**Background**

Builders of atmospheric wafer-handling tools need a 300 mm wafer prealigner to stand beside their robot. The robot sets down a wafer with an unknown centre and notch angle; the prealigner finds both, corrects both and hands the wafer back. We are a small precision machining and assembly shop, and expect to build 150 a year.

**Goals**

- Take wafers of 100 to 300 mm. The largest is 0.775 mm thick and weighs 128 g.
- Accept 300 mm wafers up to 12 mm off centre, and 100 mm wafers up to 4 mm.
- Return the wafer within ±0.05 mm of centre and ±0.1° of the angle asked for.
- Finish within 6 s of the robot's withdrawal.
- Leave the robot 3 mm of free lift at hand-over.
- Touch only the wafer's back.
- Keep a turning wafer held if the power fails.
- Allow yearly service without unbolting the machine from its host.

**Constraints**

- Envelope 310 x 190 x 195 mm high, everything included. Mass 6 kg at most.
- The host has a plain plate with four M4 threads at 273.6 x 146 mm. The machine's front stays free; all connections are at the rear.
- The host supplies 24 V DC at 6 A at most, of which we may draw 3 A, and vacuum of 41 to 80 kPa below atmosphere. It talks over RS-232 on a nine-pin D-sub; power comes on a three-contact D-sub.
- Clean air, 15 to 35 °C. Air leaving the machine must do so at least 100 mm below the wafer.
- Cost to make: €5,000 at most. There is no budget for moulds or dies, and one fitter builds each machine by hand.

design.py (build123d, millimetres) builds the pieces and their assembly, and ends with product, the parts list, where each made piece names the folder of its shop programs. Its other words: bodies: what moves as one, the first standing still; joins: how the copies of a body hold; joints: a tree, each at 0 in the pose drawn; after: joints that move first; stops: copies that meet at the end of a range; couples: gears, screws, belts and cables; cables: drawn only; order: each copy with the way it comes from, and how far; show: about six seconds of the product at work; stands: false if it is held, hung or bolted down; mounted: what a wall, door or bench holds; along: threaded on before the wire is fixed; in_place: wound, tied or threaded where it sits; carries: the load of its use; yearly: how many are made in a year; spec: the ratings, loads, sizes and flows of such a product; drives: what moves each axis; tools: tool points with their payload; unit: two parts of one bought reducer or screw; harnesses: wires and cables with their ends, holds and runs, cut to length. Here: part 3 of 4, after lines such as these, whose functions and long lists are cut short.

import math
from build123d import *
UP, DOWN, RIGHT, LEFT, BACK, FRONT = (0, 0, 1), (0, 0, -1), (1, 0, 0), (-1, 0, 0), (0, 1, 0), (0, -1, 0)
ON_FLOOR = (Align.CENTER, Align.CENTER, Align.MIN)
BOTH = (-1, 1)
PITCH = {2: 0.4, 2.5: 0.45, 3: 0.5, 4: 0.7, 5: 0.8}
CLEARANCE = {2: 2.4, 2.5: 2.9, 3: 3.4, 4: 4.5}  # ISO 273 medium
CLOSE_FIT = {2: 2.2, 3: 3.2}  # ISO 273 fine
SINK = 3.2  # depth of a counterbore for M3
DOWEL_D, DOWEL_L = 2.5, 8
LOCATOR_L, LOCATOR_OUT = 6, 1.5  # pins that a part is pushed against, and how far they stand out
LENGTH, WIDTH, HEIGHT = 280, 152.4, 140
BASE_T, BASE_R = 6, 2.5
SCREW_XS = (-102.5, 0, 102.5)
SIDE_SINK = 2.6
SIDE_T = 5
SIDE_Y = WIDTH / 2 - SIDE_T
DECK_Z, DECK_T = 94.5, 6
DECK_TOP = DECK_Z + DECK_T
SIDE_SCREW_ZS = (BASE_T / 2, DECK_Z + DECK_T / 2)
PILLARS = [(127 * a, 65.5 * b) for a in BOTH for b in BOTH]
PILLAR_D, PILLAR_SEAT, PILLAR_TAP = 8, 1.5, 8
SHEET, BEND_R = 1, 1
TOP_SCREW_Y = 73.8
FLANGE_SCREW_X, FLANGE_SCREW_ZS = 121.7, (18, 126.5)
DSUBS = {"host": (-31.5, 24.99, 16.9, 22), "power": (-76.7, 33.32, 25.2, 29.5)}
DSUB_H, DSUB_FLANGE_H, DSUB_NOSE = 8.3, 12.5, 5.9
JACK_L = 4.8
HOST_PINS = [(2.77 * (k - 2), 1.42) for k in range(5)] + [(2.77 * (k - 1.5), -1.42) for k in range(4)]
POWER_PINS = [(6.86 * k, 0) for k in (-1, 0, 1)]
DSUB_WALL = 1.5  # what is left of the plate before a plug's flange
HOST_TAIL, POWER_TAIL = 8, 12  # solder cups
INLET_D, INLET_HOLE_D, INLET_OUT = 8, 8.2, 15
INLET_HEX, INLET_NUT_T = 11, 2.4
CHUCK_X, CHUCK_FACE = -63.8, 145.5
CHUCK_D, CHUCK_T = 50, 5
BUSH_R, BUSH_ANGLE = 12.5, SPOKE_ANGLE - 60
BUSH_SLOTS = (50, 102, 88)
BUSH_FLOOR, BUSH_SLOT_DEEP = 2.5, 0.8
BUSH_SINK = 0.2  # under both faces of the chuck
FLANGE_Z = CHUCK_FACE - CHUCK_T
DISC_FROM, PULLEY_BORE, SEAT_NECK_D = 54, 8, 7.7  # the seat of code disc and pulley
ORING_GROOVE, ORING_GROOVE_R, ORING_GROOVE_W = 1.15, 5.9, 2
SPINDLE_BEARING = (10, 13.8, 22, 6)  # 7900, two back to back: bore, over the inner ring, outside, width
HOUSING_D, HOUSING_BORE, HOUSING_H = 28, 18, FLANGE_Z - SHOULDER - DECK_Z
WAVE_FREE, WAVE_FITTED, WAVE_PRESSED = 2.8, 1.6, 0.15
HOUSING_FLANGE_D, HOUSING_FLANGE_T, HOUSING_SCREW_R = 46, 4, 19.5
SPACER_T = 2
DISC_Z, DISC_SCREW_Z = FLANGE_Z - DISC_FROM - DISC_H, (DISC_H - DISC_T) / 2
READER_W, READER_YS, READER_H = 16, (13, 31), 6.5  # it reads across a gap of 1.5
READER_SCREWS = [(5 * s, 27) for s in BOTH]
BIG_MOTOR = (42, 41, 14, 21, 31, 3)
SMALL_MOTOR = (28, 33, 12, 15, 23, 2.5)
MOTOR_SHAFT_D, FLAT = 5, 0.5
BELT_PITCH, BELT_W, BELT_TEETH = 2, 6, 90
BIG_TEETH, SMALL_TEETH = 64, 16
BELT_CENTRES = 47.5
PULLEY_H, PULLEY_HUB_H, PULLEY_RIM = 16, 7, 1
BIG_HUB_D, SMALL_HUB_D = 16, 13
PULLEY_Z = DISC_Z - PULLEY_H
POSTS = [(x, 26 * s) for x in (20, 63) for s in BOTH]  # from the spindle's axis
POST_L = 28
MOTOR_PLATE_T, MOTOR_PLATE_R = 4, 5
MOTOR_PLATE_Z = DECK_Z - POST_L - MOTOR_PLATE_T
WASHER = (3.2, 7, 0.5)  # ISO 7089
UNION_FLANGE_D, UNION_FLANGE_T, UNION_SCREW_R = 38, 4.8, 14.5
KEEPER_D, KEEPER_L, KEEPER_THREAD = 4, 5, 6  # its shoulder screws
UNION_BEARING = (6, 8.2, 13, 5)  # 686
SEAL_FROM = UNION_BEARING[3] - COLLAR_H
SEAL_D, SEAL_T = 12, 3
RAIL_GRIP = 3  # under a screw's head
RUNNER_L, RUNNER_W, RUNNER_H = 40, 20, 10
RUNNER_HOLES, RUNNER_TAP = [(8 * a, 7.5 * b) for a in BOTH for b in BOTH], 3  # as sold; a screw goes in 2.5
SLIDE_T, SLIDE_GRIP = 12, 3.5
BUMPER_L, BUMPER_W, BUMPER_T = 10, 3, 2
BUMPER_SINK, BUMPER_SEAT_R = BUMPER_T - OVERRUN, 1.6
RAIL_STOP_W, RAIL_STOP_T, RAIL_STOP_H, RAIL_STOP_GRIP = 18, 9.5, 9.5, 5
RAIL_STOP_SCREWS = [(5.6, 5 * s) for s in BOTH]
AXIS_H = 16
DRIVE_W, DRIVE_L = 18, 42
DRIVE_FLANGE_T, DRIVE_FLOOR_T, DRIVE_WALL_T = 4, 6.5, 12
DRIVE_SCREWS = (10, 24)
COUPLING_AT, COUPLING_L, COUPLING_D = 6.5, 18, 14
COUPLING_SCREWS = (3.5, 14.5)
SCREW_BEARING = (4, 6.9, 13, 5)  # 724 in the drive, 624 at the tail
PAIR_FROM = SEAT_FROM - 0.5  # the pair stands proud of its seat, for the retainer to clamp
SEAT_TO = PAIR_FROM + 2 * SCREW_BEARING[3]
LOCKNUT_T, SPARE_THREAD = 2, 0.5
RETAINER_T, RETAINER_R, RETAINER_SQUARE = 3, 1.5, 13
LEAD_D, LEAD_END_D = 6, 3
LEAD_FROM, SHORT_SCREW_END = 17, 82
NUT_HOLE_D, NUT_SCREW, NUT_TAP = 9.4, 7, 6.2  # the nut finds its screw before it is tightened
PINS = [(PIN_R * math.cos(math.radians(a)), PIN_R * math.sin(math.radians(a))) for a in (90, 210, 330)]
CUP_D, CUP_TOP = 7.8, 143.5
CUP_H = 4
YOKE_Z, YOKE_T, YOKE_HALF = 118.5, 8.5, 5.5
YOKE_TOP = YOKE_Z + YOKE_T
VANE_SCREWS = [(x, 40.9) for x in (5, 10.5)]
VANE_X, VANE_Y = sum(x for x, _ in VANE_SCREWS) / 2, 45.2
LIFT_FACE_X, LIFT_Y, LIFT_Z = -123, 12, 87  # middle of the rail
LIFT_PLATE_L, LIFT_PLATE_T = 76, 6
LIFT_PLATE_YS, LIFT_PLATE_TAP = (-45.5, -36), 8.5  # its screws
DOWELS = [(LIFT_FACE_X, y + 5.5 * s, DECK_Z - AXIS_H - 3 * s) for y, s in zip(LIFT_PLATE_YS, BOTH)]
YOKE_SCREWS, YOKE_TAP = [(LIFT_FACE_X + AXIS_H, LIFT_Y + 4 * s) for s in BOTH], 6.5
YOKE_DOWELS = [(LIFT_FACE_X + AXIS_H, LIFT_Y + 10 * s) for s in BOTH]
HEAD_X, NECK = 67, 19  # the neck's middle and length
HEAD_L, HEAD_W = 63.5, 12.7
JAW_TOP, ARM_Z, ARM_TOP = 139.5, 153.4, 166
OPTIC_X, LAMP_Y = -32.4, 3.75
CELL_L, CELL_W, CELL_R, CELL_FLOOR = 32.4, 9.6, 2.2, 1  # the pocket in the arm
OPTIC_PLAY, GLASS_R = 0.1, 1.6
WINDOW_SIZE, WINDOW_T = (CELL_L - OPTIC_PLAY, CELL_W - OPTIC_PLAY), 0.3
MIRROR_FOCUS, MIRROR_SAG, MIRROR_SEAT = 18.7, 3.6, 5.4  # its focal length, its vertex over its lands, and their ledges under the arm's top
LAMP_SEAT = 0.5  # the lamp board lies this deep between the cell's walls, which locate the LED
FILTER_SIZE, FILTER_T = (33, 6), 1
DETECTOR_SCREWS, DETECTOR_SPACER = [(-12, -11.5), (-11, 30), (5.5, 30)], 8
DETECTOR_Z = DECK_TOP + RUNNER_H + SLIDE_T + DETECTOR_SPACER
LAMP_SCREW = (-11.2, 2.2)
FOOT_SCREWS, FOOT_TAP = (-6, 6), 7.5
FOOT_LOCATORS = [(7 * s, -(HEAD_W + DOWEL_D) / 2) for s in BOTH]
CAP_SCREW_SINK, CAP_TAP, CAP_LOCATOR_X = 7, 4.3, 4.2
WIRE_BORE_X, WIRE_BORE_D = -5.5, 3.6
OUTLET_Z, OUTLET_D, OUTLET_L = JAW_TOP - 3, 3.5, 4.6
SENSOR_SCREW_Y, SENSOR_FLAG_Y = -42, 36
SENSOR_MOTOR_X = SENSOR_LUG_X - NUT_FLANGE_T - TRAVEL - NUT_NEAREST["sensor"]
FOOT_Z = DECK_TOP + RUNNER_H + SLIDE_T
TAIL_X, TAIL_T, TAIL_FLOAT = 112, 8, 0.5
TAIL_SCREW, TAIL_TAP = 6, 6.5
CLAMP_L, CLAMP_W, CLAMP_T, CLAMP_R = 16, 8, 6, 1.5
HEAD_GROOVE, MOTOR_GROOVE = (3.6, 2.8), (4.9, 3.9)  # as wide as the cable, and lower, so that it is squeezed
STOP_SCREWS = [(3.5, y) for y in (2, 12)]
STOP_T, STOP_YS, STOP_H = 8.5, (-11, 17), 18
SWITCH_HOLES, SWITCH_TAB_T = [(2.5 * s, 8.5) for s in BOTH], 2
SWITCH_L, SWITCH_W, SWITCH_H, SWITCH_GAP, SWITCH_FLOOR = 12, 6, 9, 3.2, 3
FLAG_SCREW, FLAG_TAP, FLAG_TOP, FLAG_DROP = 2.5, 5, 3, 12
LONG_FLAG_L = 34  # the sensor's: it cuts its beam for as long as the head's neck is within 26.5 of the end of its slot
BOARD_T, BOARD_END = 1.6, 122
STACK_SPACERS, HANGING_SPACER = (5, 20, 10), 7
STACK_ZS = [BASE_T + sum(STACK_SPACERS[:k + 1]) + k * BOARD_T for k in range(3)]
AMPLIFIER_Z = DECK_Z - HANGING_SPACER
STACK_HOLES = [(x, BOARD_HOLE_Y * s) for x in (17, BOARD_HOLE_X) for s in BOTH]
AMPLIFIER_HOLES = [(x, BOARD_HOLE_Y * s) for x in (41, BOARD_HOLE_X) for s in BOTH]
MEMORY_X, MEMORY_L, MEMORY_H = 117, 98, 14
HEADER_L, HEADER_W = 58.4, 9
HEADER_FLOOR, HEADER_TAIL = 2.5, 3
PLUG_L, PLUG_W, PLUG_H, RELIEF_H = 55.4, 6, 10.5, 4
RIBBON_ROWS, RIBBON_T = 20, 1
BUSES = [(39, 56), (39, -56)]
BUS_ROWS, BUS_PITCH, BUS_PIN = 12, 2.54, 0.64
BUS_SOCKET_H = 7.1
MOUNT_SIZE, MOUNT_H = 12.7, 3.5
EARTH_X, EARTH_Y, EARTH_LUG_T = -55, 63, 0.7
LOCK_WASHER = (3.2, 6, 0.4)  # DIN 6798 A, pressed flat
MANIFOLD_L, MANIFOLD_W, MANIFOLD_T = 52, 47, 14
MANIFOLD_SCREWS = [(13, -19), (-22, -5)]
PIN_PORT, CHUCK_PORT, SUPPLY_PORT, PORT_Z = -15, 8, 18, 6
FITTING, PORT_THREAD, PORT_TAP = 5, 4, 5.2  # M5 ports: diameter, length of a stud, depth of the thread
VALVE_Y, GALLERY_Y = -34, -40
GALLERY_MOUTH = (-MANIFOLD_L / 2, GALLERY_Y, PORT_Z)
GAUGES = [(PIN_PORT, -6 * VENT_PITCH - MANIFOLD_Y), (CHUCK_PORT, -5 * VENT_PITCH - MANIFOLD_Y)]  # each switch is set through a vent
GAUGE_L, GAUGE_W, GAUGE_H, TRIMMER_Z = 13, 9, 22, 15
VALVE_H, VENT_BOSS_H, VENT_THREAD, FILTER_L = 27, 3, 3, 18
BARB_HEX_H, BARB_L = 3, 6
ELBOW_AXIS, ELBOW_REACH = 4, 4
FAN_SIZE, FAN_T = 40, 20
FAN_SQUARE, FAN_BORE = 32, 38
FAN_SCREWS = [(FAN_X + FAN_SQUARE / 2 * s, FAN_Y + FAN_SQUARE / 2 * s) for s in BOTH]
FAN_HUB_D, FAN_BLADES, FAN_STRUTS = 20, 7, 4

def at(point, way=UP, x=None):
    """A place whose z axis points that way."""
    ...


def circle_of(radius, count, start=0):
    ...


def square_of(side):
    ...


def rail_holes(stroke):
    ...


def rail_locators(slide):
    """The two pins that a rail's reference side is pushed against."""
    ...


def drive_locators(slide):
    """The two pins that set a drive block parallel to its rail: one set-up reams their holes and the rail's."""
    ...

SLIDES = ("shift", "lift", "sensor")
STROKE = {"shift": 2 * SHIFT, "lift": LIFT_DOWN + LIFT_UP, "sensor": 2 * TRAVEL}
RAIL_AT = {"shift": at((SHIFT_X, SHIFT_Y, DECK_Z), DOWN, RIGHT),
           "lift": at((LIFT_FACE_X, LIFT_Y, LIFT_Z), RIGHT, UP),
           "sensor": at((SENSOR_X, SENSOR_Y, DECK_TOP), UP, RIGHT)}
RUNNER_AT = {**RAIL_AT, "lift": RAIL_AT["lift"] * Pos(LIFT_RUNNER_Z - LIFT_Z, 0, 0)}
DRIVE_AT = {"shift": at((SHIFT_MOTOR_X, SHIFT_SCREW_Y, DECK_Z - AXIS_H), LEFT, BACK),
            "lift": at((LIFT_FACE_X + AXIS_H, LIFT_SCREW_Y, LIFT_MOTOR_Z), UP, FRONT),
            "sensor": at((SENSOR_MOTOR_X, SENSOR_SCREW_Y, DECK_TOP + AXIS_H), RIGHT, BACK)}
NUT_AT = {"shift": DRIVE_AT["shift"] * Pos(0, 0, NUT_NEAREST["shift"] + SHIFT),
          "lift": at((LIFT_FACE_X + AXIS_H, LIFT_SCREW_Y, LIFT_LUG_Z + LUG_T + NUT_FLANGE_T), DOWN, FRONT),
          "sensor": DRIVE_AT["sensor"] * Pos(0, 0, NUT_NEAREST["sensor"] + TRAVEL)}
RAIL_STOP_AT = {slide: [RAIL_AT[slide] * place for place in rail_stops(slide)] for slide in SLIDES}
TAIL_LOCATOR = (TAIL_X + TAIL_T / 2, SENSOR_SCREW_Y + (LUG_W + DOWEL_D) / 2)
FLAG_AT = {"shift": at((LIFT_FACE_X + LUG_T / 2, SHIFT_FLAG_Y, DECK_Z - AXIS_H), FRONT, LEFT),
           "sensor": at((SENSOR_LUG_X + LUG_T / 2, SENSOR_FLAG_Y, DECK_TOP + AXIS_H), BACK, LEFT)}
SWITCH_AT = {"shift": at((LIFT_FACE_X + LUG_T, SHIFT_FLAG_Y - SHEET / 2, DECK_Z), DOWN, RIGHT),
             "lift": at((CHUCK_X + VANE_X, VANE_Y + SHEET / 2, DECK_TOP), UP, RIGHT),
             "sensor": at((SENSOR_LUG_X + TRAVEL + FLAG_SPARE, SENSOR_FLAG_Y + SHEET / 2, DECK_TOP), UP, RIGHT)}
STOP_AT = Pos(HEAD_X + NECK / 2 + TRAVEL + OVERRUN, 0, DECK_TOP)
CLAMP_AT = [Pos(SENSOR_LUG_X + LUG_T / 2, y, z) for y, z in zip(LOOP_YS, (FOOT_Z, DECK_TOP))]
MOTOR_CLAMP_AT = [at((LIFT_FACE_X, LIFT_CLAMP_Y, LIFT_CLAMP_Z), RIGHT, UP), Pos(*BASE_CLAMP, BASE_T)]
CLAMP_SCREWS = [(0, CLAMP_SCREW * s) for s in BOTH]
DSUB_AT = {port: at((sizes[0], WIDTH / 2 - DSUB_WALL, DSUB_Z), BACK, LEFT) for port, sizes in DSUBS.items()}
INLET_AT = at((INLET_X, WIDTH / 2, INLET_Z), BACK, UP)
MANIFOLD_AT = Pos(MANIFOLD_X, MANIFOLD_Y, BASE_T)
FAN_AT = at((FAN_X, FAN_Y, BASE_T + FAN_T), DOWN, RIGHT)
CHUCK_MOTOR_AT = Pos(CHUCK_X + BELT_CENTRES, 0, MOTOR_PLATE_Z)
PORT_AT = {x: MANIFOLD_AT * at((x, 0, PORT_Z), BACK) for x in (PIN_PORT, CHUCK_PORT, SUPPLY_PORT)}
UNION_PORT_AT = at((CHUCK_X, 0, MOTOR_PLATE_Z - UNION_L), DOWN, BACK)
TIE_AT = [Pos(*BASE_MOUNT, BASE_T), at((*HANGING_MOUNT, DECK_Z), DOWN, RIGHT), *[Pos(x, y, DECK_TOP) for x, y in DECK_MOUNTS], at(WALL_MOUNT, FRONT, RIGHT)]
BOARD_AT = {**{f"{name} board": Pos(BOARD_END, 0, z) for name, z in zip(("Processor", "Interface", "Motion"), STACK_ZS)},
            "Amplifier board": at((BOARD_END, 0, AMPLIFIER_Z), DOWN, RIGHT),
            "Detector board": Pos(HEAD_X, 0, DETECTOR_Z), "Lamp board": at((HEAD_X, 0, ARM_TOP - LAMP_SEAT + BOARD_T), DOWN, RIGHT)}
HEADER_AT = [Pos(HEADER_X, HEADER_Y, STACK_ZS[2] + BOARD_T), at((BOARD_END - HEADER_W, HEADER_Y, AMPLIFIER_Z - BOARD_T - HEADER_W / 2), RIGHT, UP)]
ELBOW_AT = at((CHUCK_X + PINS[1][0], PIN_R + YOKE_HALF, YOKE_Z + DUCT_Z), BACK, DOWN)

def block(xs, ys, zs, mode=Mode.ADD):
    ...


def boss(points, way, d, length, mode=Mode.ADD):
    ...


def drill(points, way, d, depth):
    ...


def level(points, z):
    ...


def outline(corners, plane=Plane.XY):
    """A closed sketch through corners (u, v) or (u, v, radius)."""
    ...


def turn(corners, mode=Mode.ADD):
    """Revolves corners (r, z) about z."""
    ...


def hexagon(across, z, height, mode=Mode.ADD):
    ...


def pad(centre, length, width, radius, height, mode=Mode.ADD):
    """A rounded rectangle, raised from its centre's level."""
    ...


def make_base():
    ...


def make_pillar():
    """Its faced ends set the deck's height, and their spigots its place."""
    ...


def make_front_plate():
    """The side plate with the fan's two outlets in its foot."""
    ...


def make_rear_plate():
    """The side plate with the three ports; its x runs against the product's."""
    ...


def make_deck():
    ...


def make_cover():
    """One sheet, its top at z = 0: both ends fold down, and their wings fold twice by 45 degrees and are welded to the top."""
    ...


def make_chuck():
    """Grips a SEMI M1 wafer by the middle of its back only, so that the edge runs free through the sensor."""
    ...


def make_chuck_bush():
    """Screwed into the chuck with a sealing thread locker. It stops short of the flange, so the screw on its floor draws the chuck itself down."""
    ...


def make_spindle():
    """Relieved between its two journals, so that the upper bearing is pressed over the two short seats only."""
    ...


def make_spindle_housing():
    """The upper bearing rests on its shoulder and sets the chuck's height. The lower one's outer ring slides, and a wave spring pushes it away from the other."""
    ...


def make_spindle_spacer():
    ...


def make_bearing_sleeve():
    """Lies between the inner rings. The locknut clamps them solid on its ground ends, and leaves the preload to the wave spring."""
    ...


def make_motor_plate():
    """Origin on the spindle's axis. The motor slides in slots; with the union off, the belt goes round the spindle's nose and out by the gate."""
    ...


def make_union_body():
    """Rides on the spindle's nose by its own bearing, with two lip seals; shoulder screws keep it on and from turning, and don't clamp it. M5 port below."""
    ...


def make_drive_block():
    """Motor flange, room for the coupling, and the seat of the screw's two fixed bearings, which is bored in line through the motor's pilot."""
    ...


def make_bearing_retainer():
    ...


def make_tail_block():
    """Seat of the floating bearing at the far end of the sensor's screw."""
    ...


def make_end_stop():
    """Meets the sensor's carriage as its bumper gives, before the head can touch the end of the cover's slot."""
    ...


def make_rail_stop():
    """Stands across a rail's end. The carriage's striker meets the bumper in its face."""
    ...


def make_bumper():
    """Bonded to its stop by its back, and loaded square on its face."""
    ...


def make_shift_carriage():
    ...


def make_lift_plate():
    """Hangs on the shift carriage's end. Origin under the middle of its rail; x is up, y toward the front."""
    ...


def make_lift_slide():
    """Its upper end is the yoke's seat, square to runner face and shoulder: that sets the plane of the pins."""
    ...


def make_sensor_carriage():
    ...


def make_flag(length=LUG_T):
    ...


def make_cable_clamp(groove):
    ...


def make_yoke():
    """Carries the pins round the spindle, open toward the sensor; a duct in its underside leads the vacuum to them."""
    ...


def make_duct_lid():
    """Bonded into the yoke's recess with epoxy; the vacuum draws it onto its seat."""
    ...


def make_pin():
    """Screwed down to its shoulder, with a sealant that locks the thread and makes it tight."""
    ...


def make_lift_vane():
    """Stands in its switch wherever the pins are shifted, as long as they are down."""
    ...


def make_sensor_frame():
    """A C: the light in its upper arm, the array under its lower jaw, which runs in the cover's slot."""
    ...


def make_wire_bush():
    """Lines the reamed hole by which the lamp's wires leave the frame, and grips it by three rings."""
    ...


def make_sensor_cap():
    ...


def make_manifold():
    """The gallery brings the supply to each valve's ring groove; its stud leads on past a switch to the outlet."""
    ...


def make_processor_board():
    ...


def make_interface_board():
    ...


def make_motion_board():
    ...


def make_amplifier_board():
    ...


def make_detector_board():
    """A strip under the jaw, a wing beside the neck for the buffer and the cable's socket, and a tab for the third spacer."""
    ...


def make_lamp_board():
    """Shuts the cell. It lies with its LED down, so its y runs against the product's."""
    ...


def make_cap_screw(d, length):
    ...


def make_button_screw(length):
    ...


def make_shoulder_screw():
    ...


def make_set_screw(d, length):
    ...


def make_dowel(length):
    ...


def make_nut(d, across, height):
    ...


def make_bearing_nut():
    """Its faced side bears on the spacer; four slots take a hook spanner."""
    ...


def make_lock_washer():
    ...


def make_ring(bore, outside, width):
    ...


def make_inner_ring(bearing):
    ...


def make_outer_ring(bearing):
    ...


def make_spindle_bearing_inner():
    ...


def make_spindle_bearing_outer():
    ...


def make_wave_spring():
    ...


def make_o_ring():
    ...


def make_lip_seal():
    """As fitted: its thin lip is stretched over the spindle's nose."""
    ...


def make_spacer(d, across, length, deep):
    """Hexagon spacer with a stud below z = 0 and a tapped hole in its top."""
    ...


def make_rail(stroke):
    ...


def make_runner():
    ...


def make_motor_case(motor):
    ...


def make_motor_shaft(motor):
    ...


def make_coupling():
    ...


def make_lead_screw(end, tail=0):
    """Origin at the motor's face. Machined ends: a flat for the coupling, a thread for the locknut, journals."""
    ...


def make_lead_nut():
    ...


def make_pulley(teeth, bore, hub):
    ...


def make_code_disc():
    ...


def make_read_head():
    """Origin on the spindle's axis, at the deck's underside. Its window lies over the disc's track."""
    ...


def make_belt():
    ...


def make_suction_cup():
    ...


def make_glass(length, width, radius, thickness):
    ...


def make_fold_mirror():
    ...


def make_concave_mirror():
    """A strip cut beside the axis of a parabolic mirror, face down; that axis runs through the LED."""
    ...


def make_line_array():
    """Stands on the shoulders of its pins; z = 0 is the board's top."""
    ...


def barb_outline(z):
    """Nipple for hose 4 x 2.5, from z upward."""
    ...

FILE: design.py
def make_barb(body=0):
    """M5 hose nipple; with a body, the inline filter."""
    with BuildPart() as part:
        hexagon(7, 0, BARB_HEX_H)
        boss([(0, 0, 0)], DOWN, 5, PORT_THREAD)
        if body:
            boss([(0, 0, BARB_HEX_H)], UP, 10, body)
        turn(barb_outline(BARB_HEX_H + body))
        Hole(0.9)
    return part.part


def make_elbow(d, stud_l):
    half = d / 2 + 1.5
    with BuildPart() as part:
        block((-half, half), (-half, half), (0, ELBOW_AXIS + 3))
        boss([(0, 0, 0)], DOWN, d, stud_l)
        boss([(0, 0, ELBOW_AXIS)], RIGHT, 4, ELBOW_REACH)
        revolve(outline([(z, r + ELBOW_AXIS) for r, z in barb_outline(ELBOW_REACH)], Plane.XZ), Axis((0, 0, ELBOW_AXIS), RIGHT))
        drill([(0, 0, -stud_l)], UP, 1.8, stud_l + ELBOW_AXIS + 1)
        drill([(0, 0, ELBOW_AXIS)], RIGHT, 1.6, ELBOW_REACH + BARB_L)
    return part.part


def make_valve():
    """Screws in by its stud, which is the common port; the ring groove takes the supply, and the M3 port on top vents."""
    top = VALVE_H + VENT_BOSS_H
    with BuildPart() as part:
        turn([(0, 5), (1, 5), (1, -PORT_THREAD), (2.5, -PORT_THREAD), (2.5, 0), (5, 0), (5, 1), (7.5, 1), (7.5, 0), (9.5, 0), (9.5, 6), (11, 6), (11, 12),
              (10, 12), (10, VALVE_H), (4, VALVE_H), (4, top), (1, top), (1, VALVE_H - 4), (0, VALVE_H - 4)])
        drill([(0, 0, top)], DOWN, 3, VENT_THREAD + 1)
        drill([(0, -6.2, 0)], UP, 2, 4.5)
        drill([(0, 0, 3)], FRONT, 1.6, 6.2)
    return part.part


def make_breather():
    with BuildPart() as part:
        hexagon(5.5, 0, 2)
        boss([(0, 0, 0)], DOWN, 3, VENT_THREAD)
        boss([(0, 0, 2)], UP, 5, 6)
        drill([(0, 0, -VENT_THREAD)], UP, 1.6, VENT_THREAD + 6.5)
    return part.part


def make_vacuum_switch():
    """Its set-point screw faces -x."""
    with BuildPart() as part:
        hexagon(8, 0, 4)
        boss([(0, 0, 0)], DOWN, 5, PORT_THREAD)
        pad((0, 0, 4), GAUGE_L, GAUGE_W, 1, GAUGE_H - 4)
        boss([(-GAUGE_L / 2, 0, TRIMMER_Z)], LEFT, 4, 1)
        block((-GAUGE_L / 2 - 1, -GAUGE_L / 2 - 0.3), (-0.3, 0.3), (TRIMMER_Z - 3, TRIMMER_Z + 3), Mode.SUBTRACT)
        drill([(0, 0, -PORT_THREAD)], UP, 1.5, PORT_THREAD + 3)
    return part.part


def make_inlet():
    """Bulkhead quick coupling with a shut-off poppet; z = 0 is the rear plate's outer face."""
    r, inside = INLET_D / 2, -SIDE_T - 4
    with BuildPart() as part:
        hexagon(INLET_HEX, inside, 4)
        turn([(0, -SIDE_T), (r, -SIDE_T), (r, INLET_OUT - 0.5), (r - 0.5, INLET_OUT), (0, INLET_OUT)])
        turn([(a, -z) for a, z in barb_outline(-inside)])
        drill([(0, 0, INLET_OUT)], DOWN, 5.8, 9)
        boss([(0, 0, INLET_OUT - 9)], UP, 3.4, 2)
        Hole(0.9)
    return part.part


def make_home_switch():
    with BuildPart() as part:
        Box(SWITCH_W, SWITCH_L, SWITCH_H, align=ON_FLOOR)
        block((-SWITCH_W, SWITCH_W), (-SWITCH_GAP / 2, SWITCH_GAP / 2), (SWITCH_FLOOR, SWITCH_H), Mode.SUBTRACT)
        block((-5, 5), (5, 11), (0, SWITCH_TAB_T))
        drill(level(SWITCH_HOLES, 0), UP, CLOSE_FIT[2], SWITCH_TAB_T)
    return part.part


def dsub_outline(width, grow, z):
    top, high = width / 2 + grow + 0.4, DSUB_H / 2 + grow
    low, r = top - 2 * high * math.tan(math.radians(10)), 2.4 + grow
    return outline([(-low, -high, r), (low, -high, r), (top, high, r), (-top, high, r)], Plane.XY.offset(z))


def make_dsub_shell(port):
    _, posts, width, _ = DSUBS[port]
    with BuildPart() as part:
        pad((0, 0, 0), posts + 5.8, DSUB_FLANGE_H, 1, -0.8)
        extrude(dsub_outline(width, 0.5, -4.5), DSUB_NOSE + 4.5)
        extrude(dsub_outline(width, 0, -4.5), DSUB_NOSE + 4.5, mode=Mode.SUBTRACT)
        boss([(posts / 2 * s, 0, 0) for s in BOTH], DOWN, 5, 3.5)
        drill([(posts / 2 * s, 0, 0) for s in BOTH], DOWN, 3, 3.5)
    return part.part


def make_dsub_insert(port, pins, d, well=0):
    with BuildPart() as part:
        extrude(dsub_outline(DSUBS[port][2], 0, -5), 5.5)
        drill(level(pins, -5), UP, d, 5.5)
        if well:
            drill(level(pins, -2), UP, well, 2.5)
    return part.part


def make_dsub_contact(d, tail):
    with BuildPart() as part:
        boss([(0, 0, -tail)], UP, d, tail + DSUB_NOSE - 0.6)
        fillet(part.edges().sort_by(Axis.Z)[-1], 0.35 * d)
        drill([(0, 0, -tail)], UP, 0.7 * d, 2.5)  # solder cup
    return part.part


def make_tie_mount():
    with BuildPart() as part:
        pad((0, 0, 0), MOUNT_SIZE, MOUNT_SIZE, 1, 1.2)
        block((-4, 4), (-2, 2), (0, MOUNT_H))
        block((-1.7, 1.7), (-2, 2), (1.2, MOUNT_H - 1), Mode.SUBTRACT)
    return part.part


def make_bus_header(gap):
    """Stands on a board and reaches into the socket under the next one; a tall one has a second insulator."""
    with BuildPart() as part:
        for z in {0, max(0, round(gap - BUS_SOCKET_H - 3))}:
            block((-BUS_ROWS * BUS_PITCH / 2, BUS_ROWS * BUS_PITCH / 2), (-BUS_PITCH, BUS_PITCH), (z, z + 2.5))
        with GridLocations(BUS_PITCH, BUS_PITCH, BUS_ROWS, 2):
            Box(BUS_PIN, BUS_PIN, gap - 1.5, align=ON_FLOOR)
    return part.part


def make_bus_socket():
    with BuildPart() as part:
        Box(BUS_ROWS * BUS_PITCH + 0.4, 2 * BUS_PITCH, BUS_SOCKET_H, align=ON_FLOOR)
        with Locations((0, 0, 1)), GridLocations(BUS_PITCH, BUS_PITCH, BUS_ROWS, 2):
            Box(BUS_PIN, BUS_PIN, BUS_SOCKET_H, align=ON_FLOOR, mode=Mode.SUBTRACT)
    return part.part


def make_ribbon_header(angled=False):
    """Box header to IEC 60603-13, its mouth toward +z; the angled one lies on its +x side."""
    with BuildPart() as part:
        Box(HEADER_W, HEADER_L, HEADER_W, align=ON_FLOOR)
        with Locations((0, 0, HEADER_FLOOR)):
            Box(PLUG_W + 0.4, PLUG_L + 0.6, HEADER_W, align=ON_FLOOR, mode=Mode.SUBTRACT)
        block((-HEADER_W, 0), (-2.25, 2.25), (HEADER_FLOOR, HEADER_W), Mode.SUBTRACT)  # keyway
        with GridLocations(BUS_PITCH, BUS_PITCH, 2, RIBBON_ROWS):
            Box(BUS_PIN, BUS_PIN, HEADER_W - 0.5, align=ON_FLOOR)
        for row in [BUS_PITCH / 2 * s for s in BOTH if angled]:
            knee, half = row - HEADER_TAIL, BUS_PIN / 2
            with GridLocations(0, BUS_PITCH, 1, RIBBON_ROWS):
                block((row - half, row + half), (-half, half), (knee, 0))
                block((row - half, HEADER_W / 2), (-half, half), (knee - half, knee + half))
    return part.part

def make_ribbon_plug():
    """The ribbon folds over its back and leaves toward -x, under the strain relief."""
    top, end = PLUG_H + RIBBON_T + RELIEF_H, PLUG_L / 2
    with BuildPart() as part:
        extrude(outline([(-end, 0), (end, 0), (end, top - 2), (end - 2, top), (2 - end, top), (-end, top - 2)], Plane.YZ), PLUG_W / 2, both=True)
        block((-PLUG_W / 2 - 1, 0), (-1.9, 1.9), (0, HEADER_W - HEADER_FLOOR))  # key
        with Locations((0, 0, top - RELIEF_H / 2)), GridLocations(PLUG_W, 9.5, 2, 5):
            Box(2, 6.5, 1.4, mode=Mode.SUBTRACT)
        with Locations((PLUG_W / 2, 0, HEADER_W - HEADER_FLOOR + 0.2)), GridLocations(0, BUS_PITCH / 2, 1, 2 * RIBBON_ROWS):
            Cylinder(RIBBON_T / 2, PLUG_H + RIBBON_T + HEADER_FLOOR - HEADER_W - 0.2, align=ON_FLOOR)
        with GridLocations(BUS_PITCH, BUS_PITCH, 2, RIBBON_ROWS):
            Box(BUS_PIN - 0.04, BUS_PIN - 0.04, HEADER_W - HEADER_FLOOR, align=ON_FLOOR, mode=Mode.SUBTRACT)
    return part.part


def make_memory_socket():
    with BuildPart() as part:
        block((-3, 3), (-MEMORY_L / 2 - 4, MEMORY_L / 2 + 4), (0, 2.5))
        for s in BOTH:
            block((-3, 3), ((MEMORY_L / 2 - 1.5) * s, (MEMORY_L / 2 + 4) * s), (0, 11))
        block((-0.62, 0.62), (-MEMORY_L / 2, MEMORY_L / 2), (1, 11), Mode.SUBTRACT)
    return part.part


def make_memory_module():
    with BuildPart() as part:
        block((-0.65, 0.65), (-MEMORY_L / 2, MEMORY_L / 2), (0, MEMORY_H))
        with Locations((0, 0, 8)), GridLocations(0, 22, 1, 4):
            Box(7, 18.5, 10)
    return part.part


def make_fan_frame():
    with BuildPart() as part:
        pad((0, 0, 0), FAN_SIZE, FAN_SIZE, 3, FAN_T)
        Hole(FAN_BORE / 2)
        with BuildSketch(Plane.XY.offset(FAN_T)):
            Circle(FAN_HUB_D / 2)
            with PolarLocations(14, FAN_STRUTS):
                Rectangle(11, 2)
        extrude(amount=-1.5)
        boss([(0, 0, FAN_T)], DOWN, 6, FAN_T - 2)
        drill(level(square_of(FAN_SQUARE), 0), UP, CLEARANCE[3], FAN_T)
    return part.part


def make_fan_rotor():
    with BuildPart() as part:
        boss([(0, 0, 0.8)], UP, FAN_HUB_D, FAN_T - 2.4)
        with Locations((0, 0, FAN_T / 2 - 0.5)), PolarLocations(13.5, FAN_BLADES):
            Box(9, 13, 0.8, rotation=(58, 0, 0))
        drill([(0, 0, 1.9)], UP, 6.06, FAN_T)
    return part.part


# Fastenings: for each job the screw, the body that carries it, and the seats of the heads.
# Set screws, and the screws of chuck, motors and slides, go in with a removable, low-outgassing thread locker.

def seats(points, way=UP, place=Pos()):
    return [place * at(point, way) for point in points]


SPINDLE_AXIS, HEAD_AXIS = Pos(CHUCK_X, 0, 0), Pos(HEAD_X, 0, 0)
FASTENINGS = {
    "cover top": ("Button screw", "frame", seats([(x, TOP_SCREW_Y * s, HEIGHT) for x in SCREW_XS for s in BOTH])),
    "chuck": ("Screw M2x6", "chuck", seats(level(circle_of(BUSH_R, 3, BUSH_ANGLE), FLANGE_Z + BUSH_SINK + BUSH_FLOOR), UP, SPINDLE_AXIS)),
    "housing": ("Screw M3x10", "frame", seats(level(circle_of(HOUSING_SCREW_R, 4, 45), DECK_TOP + HOUSING_FLANGE_T), UP, SPINDLE_AXIS)),
    "motor plate": ("Screw M4x10", "frame", seats(level(POSTS, MOTOR_PLATE_Z), DOWN, SPINDLE_AXIS)),
    "chuck motor": ("Screw M3x8", "frame", seats(level(square_of(BIG_MOTOR[4]), MOTOR_PLATE_T + WASHER[2]), UP, CHUCK_MOTOR_AT)),
    "union": ("Shoulder screw", "frame", seats(level(circle_of(UNION_SCREW_R, 3), MOTOR_PLATE_Z - KEEPER_L), DOWN, SPINDLE_AXIS)),
    "code disc": ("Set screw M2x3", "chuck", seats([(CHUCK_X, PULLEY_BORE / 2 + 3, DISC_Z + DISC_SCREW_Z)], BACK)),
    "read head": ("Screw M2x10", "frame", seats(level(READER_SCREWS, DECK_Z - READER_H), DOWN, SPINDLE_AXIS)),
    "spindle pulley": ("Set screw M3x4", "chuck", seats([(CHUCK_X, PULLEY_BORE / 2 - FLAT + 4, PULLEY_Z + PULLEY_HUB_H / 2)], BACK)),
    "motor pulley": ("Set screw M3x4", "chuck rotor", seats([(CHUCK_X + BELT_CENTRES, MOTOR_SHAFT_D / 2 - FLAT + 4, PULLEY_Z + PULLEY_HUB_H / 2)], BACK)),
    "lift plate": ("Screw M3x10", "shift", seats([(LIFT_FACE_X - LIFT_PLATE_T + SINK, y, DECK_Z - AXIS_H) for y in LIFT_PLATE_YS], LEFT)),
    "yoke": ("Screw M3x10", "lift", seats(level(YOKE_SCREWS, YOKE_TOP - SINK))),
    "vane": ("Screw M2x5", "lift", seats(level(VANE_SCREWS, YOKE_TOP + SHEET), UP, SPINDLE_AXIS)),
    "tail block": ("Screw M3x8", "frame", seats([(TAIL_X + TAIL_T / 2, SENSOR_SCREW_Y + TAIL_SCREW * s, DECK_Z + SINK) for s in BOTH], DOWN)),
    "end stop": ("Screw M2.5x20", "frame", seats(level(STOP_SCREWS, STOP_H - SINK), UP, STOP_AT)),
    "head": ("Screw M3x10", "sensor", seats([(x, 0, FOOT_Z - SLIDE_GRIP) for x in FOOT_SCREWS], DOWN, HEAD_AXIS)),
    "cap": ("Screw M3x40", "sensor", seats([(0, 0, FOOT_Z + CAP_SCREW_SINK)], DOWN, HEAD_AXIS)),
    "lamp board": ("Screw M2x5", "sensor", seats([(*LAMP_SCREW, ARM_TOP - LAMP_SEAT + BOARD_T)], UP, HEAD_AXIS)),
    "detector board": ("Screw M3x5", "sensor", seats(level(DETECTOR_SCREWS, DETECTOR_Z + BOARD_T), UP, HEAD_AXIS)),
    "board stack": ("Screw M3x5", "frame", seats(level(STACK_HOLES, STACK_ZS[2] + BOARD_T))),
    "amplifier board": ("Screw M3x5", "frame", seats(level(AMPLIFIER_HOLES, AMPLIFIER_Z - BOARD_T), DOWN)),
    "manifold": ("Screw M3x16", "frame", seats(level(MANIFOLD_SCREWS, MANIFOLD_T - SINK), UP, MANIFOLD_AT)),
    "gallery": ("Set screw M5x6", "frame", seats([GALLERY_MOUTH], LEFT, MANIFOLD_AT)),
    "fan": ("Fan screw", "frame", seats(level(FAN_SCREWS, BASE_T + FAN_T))),
    "pillar feet": ("Screw M3x8", "frame", seats(level(PILLARS, SINK), DOWN)),
    "pillar heads": ("Screw M3x8", "frame", seats(level(PILLARS, DECK_TOP - SINK))),
    "earth": ("Screw M3x6", "frame", seats([(EARTH_X, EARTH_Y, BASE_T + EARTH_LUG_T + LOCK_WASHER[2])])),
}
for side, s in (("front", -1), ("rear", 1)):
    for row, z in zip(("base", "deck"), SIDE_SCREW_ZS):
        FASTENINGS[f"{side} {row}"] = ("Screw M2.5x10", "frame", seats([(x, (WIDTH / 2 - SIDE_SINK) * s, z) for x in SCREW_XS], (0, s, 0)))
    FASTENINGS[f"cover {side}"] = ("Button screw", "frame", seats([(FLANGE_SCREW_X * a, WIDTH / 2 * s, z) for a in BOTH for z in FLANGE_SCREW_ZS], (0, s, 0)))
for slide, bed in zip(SLIDES, ("frame", "shift", "frame")):
    FASTENINGS |= {
        f"{slide} rail": ("Screw M3x8", bed, seats([(x, 0, RAIL_GRIP) for x in rail_holes(STROKE[slide])], UP, RAIL_AT[slide])),
        f"{slide} runner": ("Screw M3x6", slide, seats(level(RUNNER_HOLES, RUNNER_H + SLIDE_GRIP), UP, RUNNER_AT[slide])),
        f"{slide} stops": ("Screw M2.5x10", bed, [seat for stop in RAIL_STOP_AT[slide] for seat in seats(level(RAIL_STOP_SCREWS, RAIL_STOP_GRIP), UP, stop)]),
        f"{slide} drive": ("Screw M3x8", bed, seats([(0, SINK - DECK_T - AXIS_H, z) for z in DRIVE_SCREWS], FRONT, DRIVE_AT[slide])),
        f"{slide} motor": ("Screw M2.5x8", bed, seats(level(square_of(SMALL_MOTOR[4]), DRIVE_FLANGE_T), UP, DRIVE_AT[slide])),
        f"{slide} retainer": ("Screw M2x16", bed, seats(level(square_of(RETAINER_SQUARE), DRIVE_L), UP, DRIVE_AT[slide])),
        f"{slide} coupling": ("Set screw M3x4", f"{slide} screw",
                              seats([(0, d / 2 - FLAT + 4, COUPLING_AT + z) for d, z in zip((MOTOR_SHAFT_D, LEAD_END_D), COUPLING_SCREWS)], BACK, DRIVE_AT[slide])),
        f"{slide} nut": ("Screw M2.5x8", slide, seats([(NUT_SCREW * s, 0, 0) for s in BOTH], DOWN, NUT_AT[slide])),
        f"{slide} switch": ("Screw M2x6", "frame", seats(level(SWITCH_HOLES, SWITCH_TAB_T), UP, SWITCH_AT[slide])),
    }
for slide, place in FLAG_AT.items():
    FASTENINGS[f"{slide} flag"] = ("Screw M2x5", slide, seats([(FLAG_SCREW * s, 0, SHEET) for s in BOTH], UP, place))
for name, body, place in zip(("sensor", "deck", "lift", "base"), ("sensor", "frame", "shift", "frame"), CLAMP_AT + MOTOR_CLAMP_AT):
    FASTENINGS[f"{name} clamp"] = ("Screw M2x10", body, seats(level(CLAMP_SCREWS, CLAMP_T), UP, place))


def placed(piece, places):
    return [place * piece for place in places]


def fastened(name, screw):
    return placed(screw, [place for kind, _, places in FASTENINGS.values() if kind == name for place in places])


if __name__ == "__main__":
    drives = [DRIVE_AT[slide] for slide in SLIDES]
    screw_bearings = [drive * Pos(0, 0, z) for drive in drives for z in (SEAT_TO - SCREW_BEARING[3], PAIR_FROM)]
    tail_bearing = DRIVE_AT["sensor"] * Pos(0, 0, TAIL_X - SENSOR_MOTOR_X)
    spindle_bearings = [Pos(CHUCK_X, 0, z) for z in (DECK_Z + HOUSING_H - SPINDLE_BEARING[3], DECK_Z)]
    locators = [RAIL_AT[slide] * Pos(x, y) for slide in SLIDES for x, y in rail_locators(slide)]
    locators += seats([*level(FOOT_LOCATORS, FOOT_Z), (CAP_LOCATOR_X, 0, ARM_TOP)], UP, HEAD_AXIS)
    locators += [seat for slide in SLIDES for seat in seats(drive_locators(slide), BACK, DRIVE_AT[slide])] + [Pos(*TAIL_LOCATOR, DECK_TOP)]
    stops = [stop for slide in SLIDES for stop in RAIL_STOP_AT[slide]]
    bumpers = [stop * at((BUMPER_SINK, 0, RAIL_STOP_H - BUMPER_W / 2), LEFT, BACK) for stop in stops]
    bumpers.append(STOP_AT * at((BUMPER_SINK, STOP_YS[0] + BUMPER_W / 2, STOP_H - BUMPER_L / 2), LEFT, UP))
    dowels = seats(DOWELS, RIGHT) + seats(level(YOKE_DOWELS, YOKE_Z))
    optics = Pos(HEAD_X + OPTIC_X, 0, 0)
    bushes = [Pos(CHUCK_X + x, y, FLANGE_Z + BUSH_SINK) * Rot(0, 0, slot) for (x, y), slot in zip(circle_of(BUSH_R, 3, BUSH_ANGLE), BUSH_SLOTS)]
    assembly = Compound(children=[
        Pos() * make_base(),  # Base-1
        *placed(make_pillar(), seats(level(PILLARS, BASE_T - PILLAR_SEAT))),  # Pillar
        at((0, -SIDE_Y, 0), FRONT, RIGHT) * make_front_plate(),  # Front plate-1
        at((0, SIDE_Y, 0), BACK, LEFT) * make_rear_plate(),  # Rear plate-1
        Pos(0, 0, DECK_Z) * make_deck(),  # Deck-1
        Pos(0, 0, HEIGHT) * make_cover(),  # Cover-1

        Pos(CHUCK_X, 0, CHUCK_FACE - CHUCK_T) * make_chuck(),  # Chuck-1
        *placed(make_chuck_bush(), bushes),  # Chuck bush
        Pos(CHUCK_X, 0, FLANGE_Z - ORING_GROOVE / 2) * make_o_ring(),  # O-ring-1
        Pos(CHUCK_X, 0, FLANGE_Z) * make_spindle(),  # Spindle-1
        Pos(CHUCK_X, 0, DECK_Z) * make_spindle_housing(),  # Spindle housing-1
        *placed(make_spindle_bearing_inner(), spindle_bearings),  # Spindle bearing inner
        *placed(make_spindle_bearing_outer(), spindle_bearings),  # Spindle bearing outer
        Pos(CHUCK_X, 0, DECK_Z + SPINDLE_BEARING[3]) * make_bearing_sleeve(),  # Bearing sleeve-1
        Pos(CHUCK_X, 0, DECK_Z + SPINDLE_BEARING[3] + WAVE_FITTED / 2) * make_wave_spring(),  # Wave spring-1
        Pos(CHUCK_X, 0, DECK_Z - SPACER_T) * make_spindle_spacer(),  # Spindle spacer-1
        at((CHUCK_X, 0, DECK_Z - SPACER_T), DOWN) * make_bearing_nut(),  # Spindle locknut-1
        Pos(CHUCK_X, 0, DISC_Z) * make_code_disc(),  # Code disc-1
        Pos(CHUCK_X, 0, DECK_Z) * make_read_head(),  # Read head-1
        Pos(CHUCK_X, 0, PULLEY_Z) * make_pulley(BIG_TEETH, PULLEY_BORE, BIG_HUB_D),  # Spindle pulley-1
        Pos(CHUCK_X + BELT_CENTRES, 0, PULLEY_Z) * make_pulley(SMALL_TEETH, MOTOR_SHAFT_D, SMALL_HUB_D),  # Motor pulley-1
        Pos(CHUCK_X, 0, PULLEY_Z + (PULLEY_HUB_H + PULLEY_H - BELT_W) / 2) * make_belt(),  # Belt-1
        *placed(make_spacer(4, 7, POST_L, 8), seats(level(POSTS, DECK_Z), DOWN, SPINDLE_AXIS)),  # Post
        Pos(CHUCK_X, 0, MOTOR_PLATE_Z) * make_motor_plate(),  # Motor plate-1
        CHUCK_MOTOR_AT * make_motor_case(BIG_MOTOR),  # Chuck motor case-1
        CHUCK_MOTOR_AT * make_motor_shaft(BIG_MOTOR),  # Chuck motor shaft-1
        *placed(make_ring(*WASHER), seats(level(square_of(BIG_MOTOR[4]), MOTOR_PLATE_T), UP, CHUCK_MOTOR_AT)),  # Motor washer
        Pos(CHUCK_X, 0, MOTOR_PLATE_Z) * make_union_body(),  # Union body-1
        *placed(make_lip_seal(), [Pos(CHUCK_X, 0, MOTOR_PLATE_Z - SEAL_FROM - k * SEAL_T) for k in (2, 1)]),  # Lip seal
        Pos(CHUCK_X, 0, MOTOR_PLATE_Z - SEAL_FROM) * make_inner_ring(UNION_BEARING),  # Union bearing inner-1
        Pos(CHUCK_X, 0, MOTOR_PLATE_Z - SEAL_FROM) * make_outer_ring(UNION_BEARING),  # Union bearing outer-1

        *placed(make_drive_block(), drives),  # Drive block
        *placed(make_bearing_retainer(), [drive * Pos(0, 0, PAIR_FROM - RETAINER_T) for drive in drives]),  # Bearing retainer
        *placed(make_motor_case(SMALL_MOTOR), drives),  # Slide motor case
        *placed(make_motor_shaft(SMALL_MOTOR), drives),  # Slide motor shaft
        *placed(make_coupling(), [drive * Pos(0, 0, COUPLING_AT) for drive in drives]),  # Coupling
        *placed(make_inner_ring(SCREW_BEARING), screw_bearings),  # Screw bearing inner
        *placed(make_outer_ring(SCREW_BEARING), screw_bearings),  # Screw bearing outer
        tail_bearing * make_inner_ring(SCREW_BEARING),  # Tail bearing inner-1
        tail_bearing * make_outer_ring(SCREW_BEARING),  # Tail bearing outer-1
        *placed(make_nut(4, 7, LOCKNUT_T), [drive * at((0, 0, PAIR_FROM - k * LOCKNUT_T), DOWN) for drive in drives for k in (0, 1)]),  # Screw locknut
        *placed(make_lead_screw(SHORT_SCREW_END), drives[:2]),  # Short lead screw
        *placed(make_lead_nut(), [NUT_AT["shift"], NUT_AT["lift"]]),  # Short lead nut
        drives[2] * make_lead_screw(TAIL_X - SENSOR_MOTOR_X, TAIL_T - 1),  # Long lead screw-1
        NUT_AT["sensor"] * make_lead_nut(),  # Long lead nut-1
        Pos(TAIL_X, SENSOR_SCREW_Y, DECK_TOP) * make_tail_block(),  # Tail block-1
        RAIL_AT["shift"] * make_rail(STROKE["shift"]),  # Shift rail-1
        RAIL_AT["lift"] * make_rail(STROKE["lift"]),  # Lift rail-1
        RAIL_AT["sensor"] * make_rail(STROKE["sensor"]),  # Sensor rail-1
        RUNNER_AT["shift"] * make_runner(),  # Shift runner-1
        RUNNER_AT["lift"] * make_runner(),  # Lift runner-1
        RUNNER_AT["sensor"] * make_runner(),  # Sensor runner-1
        *placed(make_rail_stop(), stops),  # Rail stop
        *placed(make_bumper(), bumpers),  # Bumper
        *placed(make_dowel(LOCATOR_L), [place * Pos(0, 0, LOCATOR_OUT - LOCATOR_L) for place in locators]),  # Locating pin
        STOP_AT * make_end_stop(),  # End stop-1
        *placed(make_home_switch(), SWITCH_AT.values()),  # Home switch
        FLAG_AT["shift"] * make_flag(),  # Flag-1
        FLAG_AT["sensor"] * make_flag(LONG_FLAG_L),  # Long flag-1

        RUNNER_AT["shift"] * Pos(0, 0, RUNNER_H) * make_shift_carriage(),  # Shift carriage-1
        RAIL_AT["lift"] * make_lift_plate(),  # Lift plate-1
        *placed(make_dowel(DOWEL_L), [place * Pos(0, 0, -DOWEL_L / 2) for place in dowels]),  # Dowel
        RUNNER_AT["lift"] * Pos(0, 0, RUNNER_H) * make_lift_slide(),  # Lift slide-1
        Pos(CHUCK_X, 0, YOKE_Z) * make_yoke(),  # Yoke-1
        Pos(CHUCK_X, 0, YOKE_Z) * make_duct_lid(),  # Duct lid-1
        *placed(make_pin(), [Pos(CHUCK_X + x, y, YOKE_TOP) for x, y in PINS]),  # Pin
        *placed(make_suction_cup(), [Pos(CHUCK_X + x, y, CUP_TOP - CUP_H) for x, y in PINS]),  # Suction cup
        Pos(CHUCK_X + VANE_X, VANE_Y, YOKE_TOP) * make_lift_vane(),  # Lift vane-1
        ELBOW_AT * make_elbow(3, 3),  # Elbow-1

        RUNNER_AT["sensor"] * Pos(0, 0, RUNNER_H) * make_sensor_carriage(),  # Sensor carriage-1
        Pos(HEAD_X, 0, FOOT_Z) * make_sensor_frame(),  # Sensor frame-1
        at((HEAD_X + WIRE_BORE_X, HEAD_W / 2, OUTLET_Z), BACK) * make_wire_bush(),  # Wire bush-1
        Pos(HEAD_X, 0, ARM_TOP) * make_sensor_cap(),  # Sensor cap-1
        BOARD_AT["Lamp board"] * make_lamp_board(),  # Lamp board-1
        optics * Pos(0, 0, ARM_TOP - MIRROR_SEAT) * make_concave_mirror(),  # Concave mirror-1
        optics * Pos(0, 0, ARM_Z + CELL_FLOOR + WINDOW_T) * make_fold_mirror(),  # Fold mirror-1
        optics * Pos(0, 0, ARM_Z + CELL_FLOOR) * make_glass(*WINDOW_SIZE, CELL_R, WINDOW_T),  # Window-1
        optics * Pos(0, 0, JAW_TOP - CELL_FLOOR - FILTER_T) * make_glass(*FILTER_SIZE, GLASS_R, FILTER_T),  # Band filter-1
        optics * Pos(0, 0, DETECTOR_Z + BOARD_T) * make_line_array(),  # Line array-1
        BOARD_AT["Detector board"] * make_detector_board(),  # Detector board-1
        *placed(make_spacer(3, 5.5, DETECTOR_SPACER, 5), seats(level(DETECTOR_SCREWS, FOOT_Z), UP, HEAD_AXIS)),  # Detector spacer
        *placed(make_cable_clamp(HEAD_GROOVE), CLAMP_AT),  # Cable clamp
        *placed(make_cable_clamp(MOTOR_GROOVE), MOTOR_CLAMP_AT),  # Motor cable clamp

        BOARD_AT["Processor board"] * make_processor_board(),  # Processor board-1
        BOARD_AT["Interface board"] * make_interface_board(),  # Interface board-1
        BOARD_AT["Motion board"] * make_motion_board(),  # Motion board-1
        BOARD_AT["Amplifier board"] * make_amplifier_board(),  # Amplifier board-1
        *placed(make_spacer(3, 5.5, STACK_SPACERS[0], 4), seats(level(STACK_HOLES, BASE_T))),  # Low spacer
        *placed(make_spacer(3, 5.5, STACK_SPACERS[1], 6), seats(level(STACK_HOLES, STACK_ZS[0] + BOARD_T))),  # Tall spacer
        *placed(make_spacer(3, 5.5, STACK_SPACERS[2], 6), seats(level(STACK_HOLES, STACK_ZS[1] + BOARD_T))),  # Top spacer
        *placed(make_spacer(3, 5.5, HANGING_SPACER, 5), seats(level(AMPLIFIER_HOLES, DECK_Z), DOWN)),  # Deck spacer
        Pos(MEMORY_X, 0, STACK_ZS[0] + BOARD_T) * make_memory_socket(),  # Memory socket-1
        Pos(MEMORY_X, 0, STACK_ZS[0] + BOARD_T + 1) * make_memory_module(),  # Memory module-1
        Pos(*BUSES[0], STACK_ZS[0] + BOARD_T) * make_bus_header(STACK_SPACERS[1]),  # Tall bus header-1
        Pos(*BUSES[1], STACK_ZS[1] + BOARD_T) * make_bus_header(STACK_SPACERS[2]),  # Bus header-1
        *placed(make_bus_socket(), [at((x, y, z), DOWN, RIGHT) for (x, y), z in zip(BUSES, STACK_ZS[1:])]),  # Bus socket
        HEADER_AT[0] * make_ribbon_header(),  # Ribbon header-1
        HEADER_AT[1] * make_ribbon_header(angled=True),  # Angled ribbon header-1
        *placed(make_ribbon_plug(), [place * Pos(0, 0, HEADER_FLOOR) for place in HEADER_AT]),  # Ribbon plug
        DSUB_AT["host"] * make_dsub_shell("host"),  # Host plug shell-1
        DSUB_AT["host"] * make_dsub_insert("host", HOST_PINS, 1),  # Host plug insert-1
        *placed(make_dsub_contact(1, HOST_TAIL), seats(level(HOST_PINS, 0), UP, DSUB_AT["host"])),  # Host contact

        DSUB_AT["power"] * make_dsub_shell("power"),  # Power plug shell-1
        DSUB_AT["power"] * make_dsub_insert("power", POWER_PINS, 3.6, 5),  # Power plug insert-1
        *placed(make_dsub_contact(3.6, POWER_TAIL), seats(level(POWER_PINS, 0), UP, DSUB_AT["power"])),  # Power contact
        *placed(make_spacer(3, 4.5, JACK_L, 4), [DSUB_AT[port] * Pos(DSUBS[port][1] / 2 * s, 0, DSUB_WALL) for port in DSUBS for s in BOTH]),  # Jack post
        Pos(EARTH_X, EARTH_Y, BASE_T + EARTH_LUG_T) * make_lock_washer(),  # Earth washer-1
        *placed(make_tie_mount(), TIE_AT),  # Tie mount

        INLET_AT * make_inlet(),  # Vacuum inlet-1
        INLET_AT * make_nut(INLET_D, INLET_HEX, INLET_NUT_T),  # Inlet nut-1
        MANIFOLD_AT * make_manifold(),  # Manifold-1
        MANIFOLD_AT * Pos(PIN_PORT, VALVE_Y, MANIFOLD_T) * make_valve(),  # Pin valve-1
        MANIFOLD_AT * Pos(CHUCK_PORT, VALVE_Y, MANIFOLD_T) * make_valve(),  # Chuck valve-1
        *placed(make_vacuum_switch(), seats(level(GAUGES, MANIFOLD_T), UP, MANIFOLD_AT)),  # Vacuum switch
        *placed(make_breather(), seats([(x, VALVE_Y, MANIFOLD_T + VALVE_H + VENT_BOSS_H) for x in (PIN_PORT, CHUCK_PORT)], UP, MANIFOLD_AT)),  # Breather
        PORT_AT[SUPPLY_PORT] * make_barb(),  # Hose nipple-1
        UNION_PORT_AT * make_elbow(5, PORT_THREAD),  # Union elbow-1
        *placed(make_barb(FILTER_L), [PORT_AT[PIN_PORT], PORT_AT[CHUCK_PORT]]),  # Vacuum filter
        FAN_AT * make_fan_frame(),  # Fan frame-1
        FAN_AT * make_fan_rotor(),  # Fan rotor-1

        *fastened("Button screw", make_button_screw(5)),  # Button screw
        *fastened("Fan screw", make_button_screw(25)),  # Fan screw
        *fastened("Shoulder screw", make_shoulder_screw()),  # Shoulder screw
        *fastened("Screw M2x5", make_cap_screw(2, 5)),  # Screw M2x5
        *fastened("Screw M2x6", make_cap_screw(2, 6)),  # Screw M2x6
        *fastened("Screw M2x10", make_cap_screw(2, 10)),  # Screw M2x10
        *fastened("Screw M2x16", make_cap_screw(2, 16)),  # Screw M2x16
        *fastened("Screw M2.5x8", make_cap_screw(2.5, 8)),  # Screw M2.5x8
        *fastened("Screw M2.5x10", make_cap_screw(2.5, 10)),  # Screw M2.5x10
        *fastened("Screw M2.5x20", make_cap_screw(2.5, 20)),  # Screw M2.5x20
        *fastened("Screw M3x5", make_cap_screw(3, 5)),  # Screw M3x5
        *fastened("Screw M3x6", make_cap_screw(3, 6)),  # Screw M3x6
        *fastened("Screw M3x8", make_cap_screw(3, 8)),  # Screw M3x8
        *fastened("Screw M3x10", make_cap_screw(3, 10)),  # Screw M3x10
        *fastened("Screw M3x16", make_cap_screw(3, 16)),  # Screw M3x16
        *fastened("Screw M3x40", make_cap_screw(3, 40)),  # Screw M3x40
        *fastened("Screw M4x10", make_cap_screw(4, 10)),  # Screw M4x10
        *fastened("Set screw M2x3", make_set_screw(2, 3)),  # Set screw M2x3
        *fastened("Set screw M3x4", make_set_screw(3, 4)),  # Set screw M3x4
        *fastened("Set screw M5x6", make_set_screw(5, 6)),  # Set screw M5x6
    ])


# Words for the product's lists

def copies(piece, count, first=1):
    return [f"{piece}-{k}" for k in range(first, first + count)]


def screws(job):
    name, _, places = FASTENINGS[job]
    earlier = list(FASTENINGS.values())[:list(FASTENINGS).index(job)]
    return copies(name, len(places), 1 + sum(len(others) for kind, _, others in earlier if kind == name))


def screws_on(body):
    return [copy for job, (_, carrier, _) in FASTENINGS.items() if carrier == body for copy in screws(job)]


def heading(place, way=UP):
    """A placed piece's own direction, in the product's frame."""
    return [round(v) for v in (place * Pos(*way)).position - place.position]


def put(names, way=None, travel=30):
    return {"put": [names] if isinstance(names, str) else names} | ({"from": way, "travel": travel} if way else {})


def screw_in(job, travel=20):
    return put(screws(job), heading(FASTENINGS[job][2][0]), travel)


def thread(male, d, start, end, pitch=None):
    return {"male": male, "d": d, "pitch": pitch or PITCH[d], "from": start, "to": end}


def stud(d, length):
    return [thread(True, d, (0, 0, 0), (0, 0, -length))]


def made(name, material, finish, **more):
    return {name: {"folder": name.lower().replace(" ", "_"), "material": material, "finish": finish, **more}}
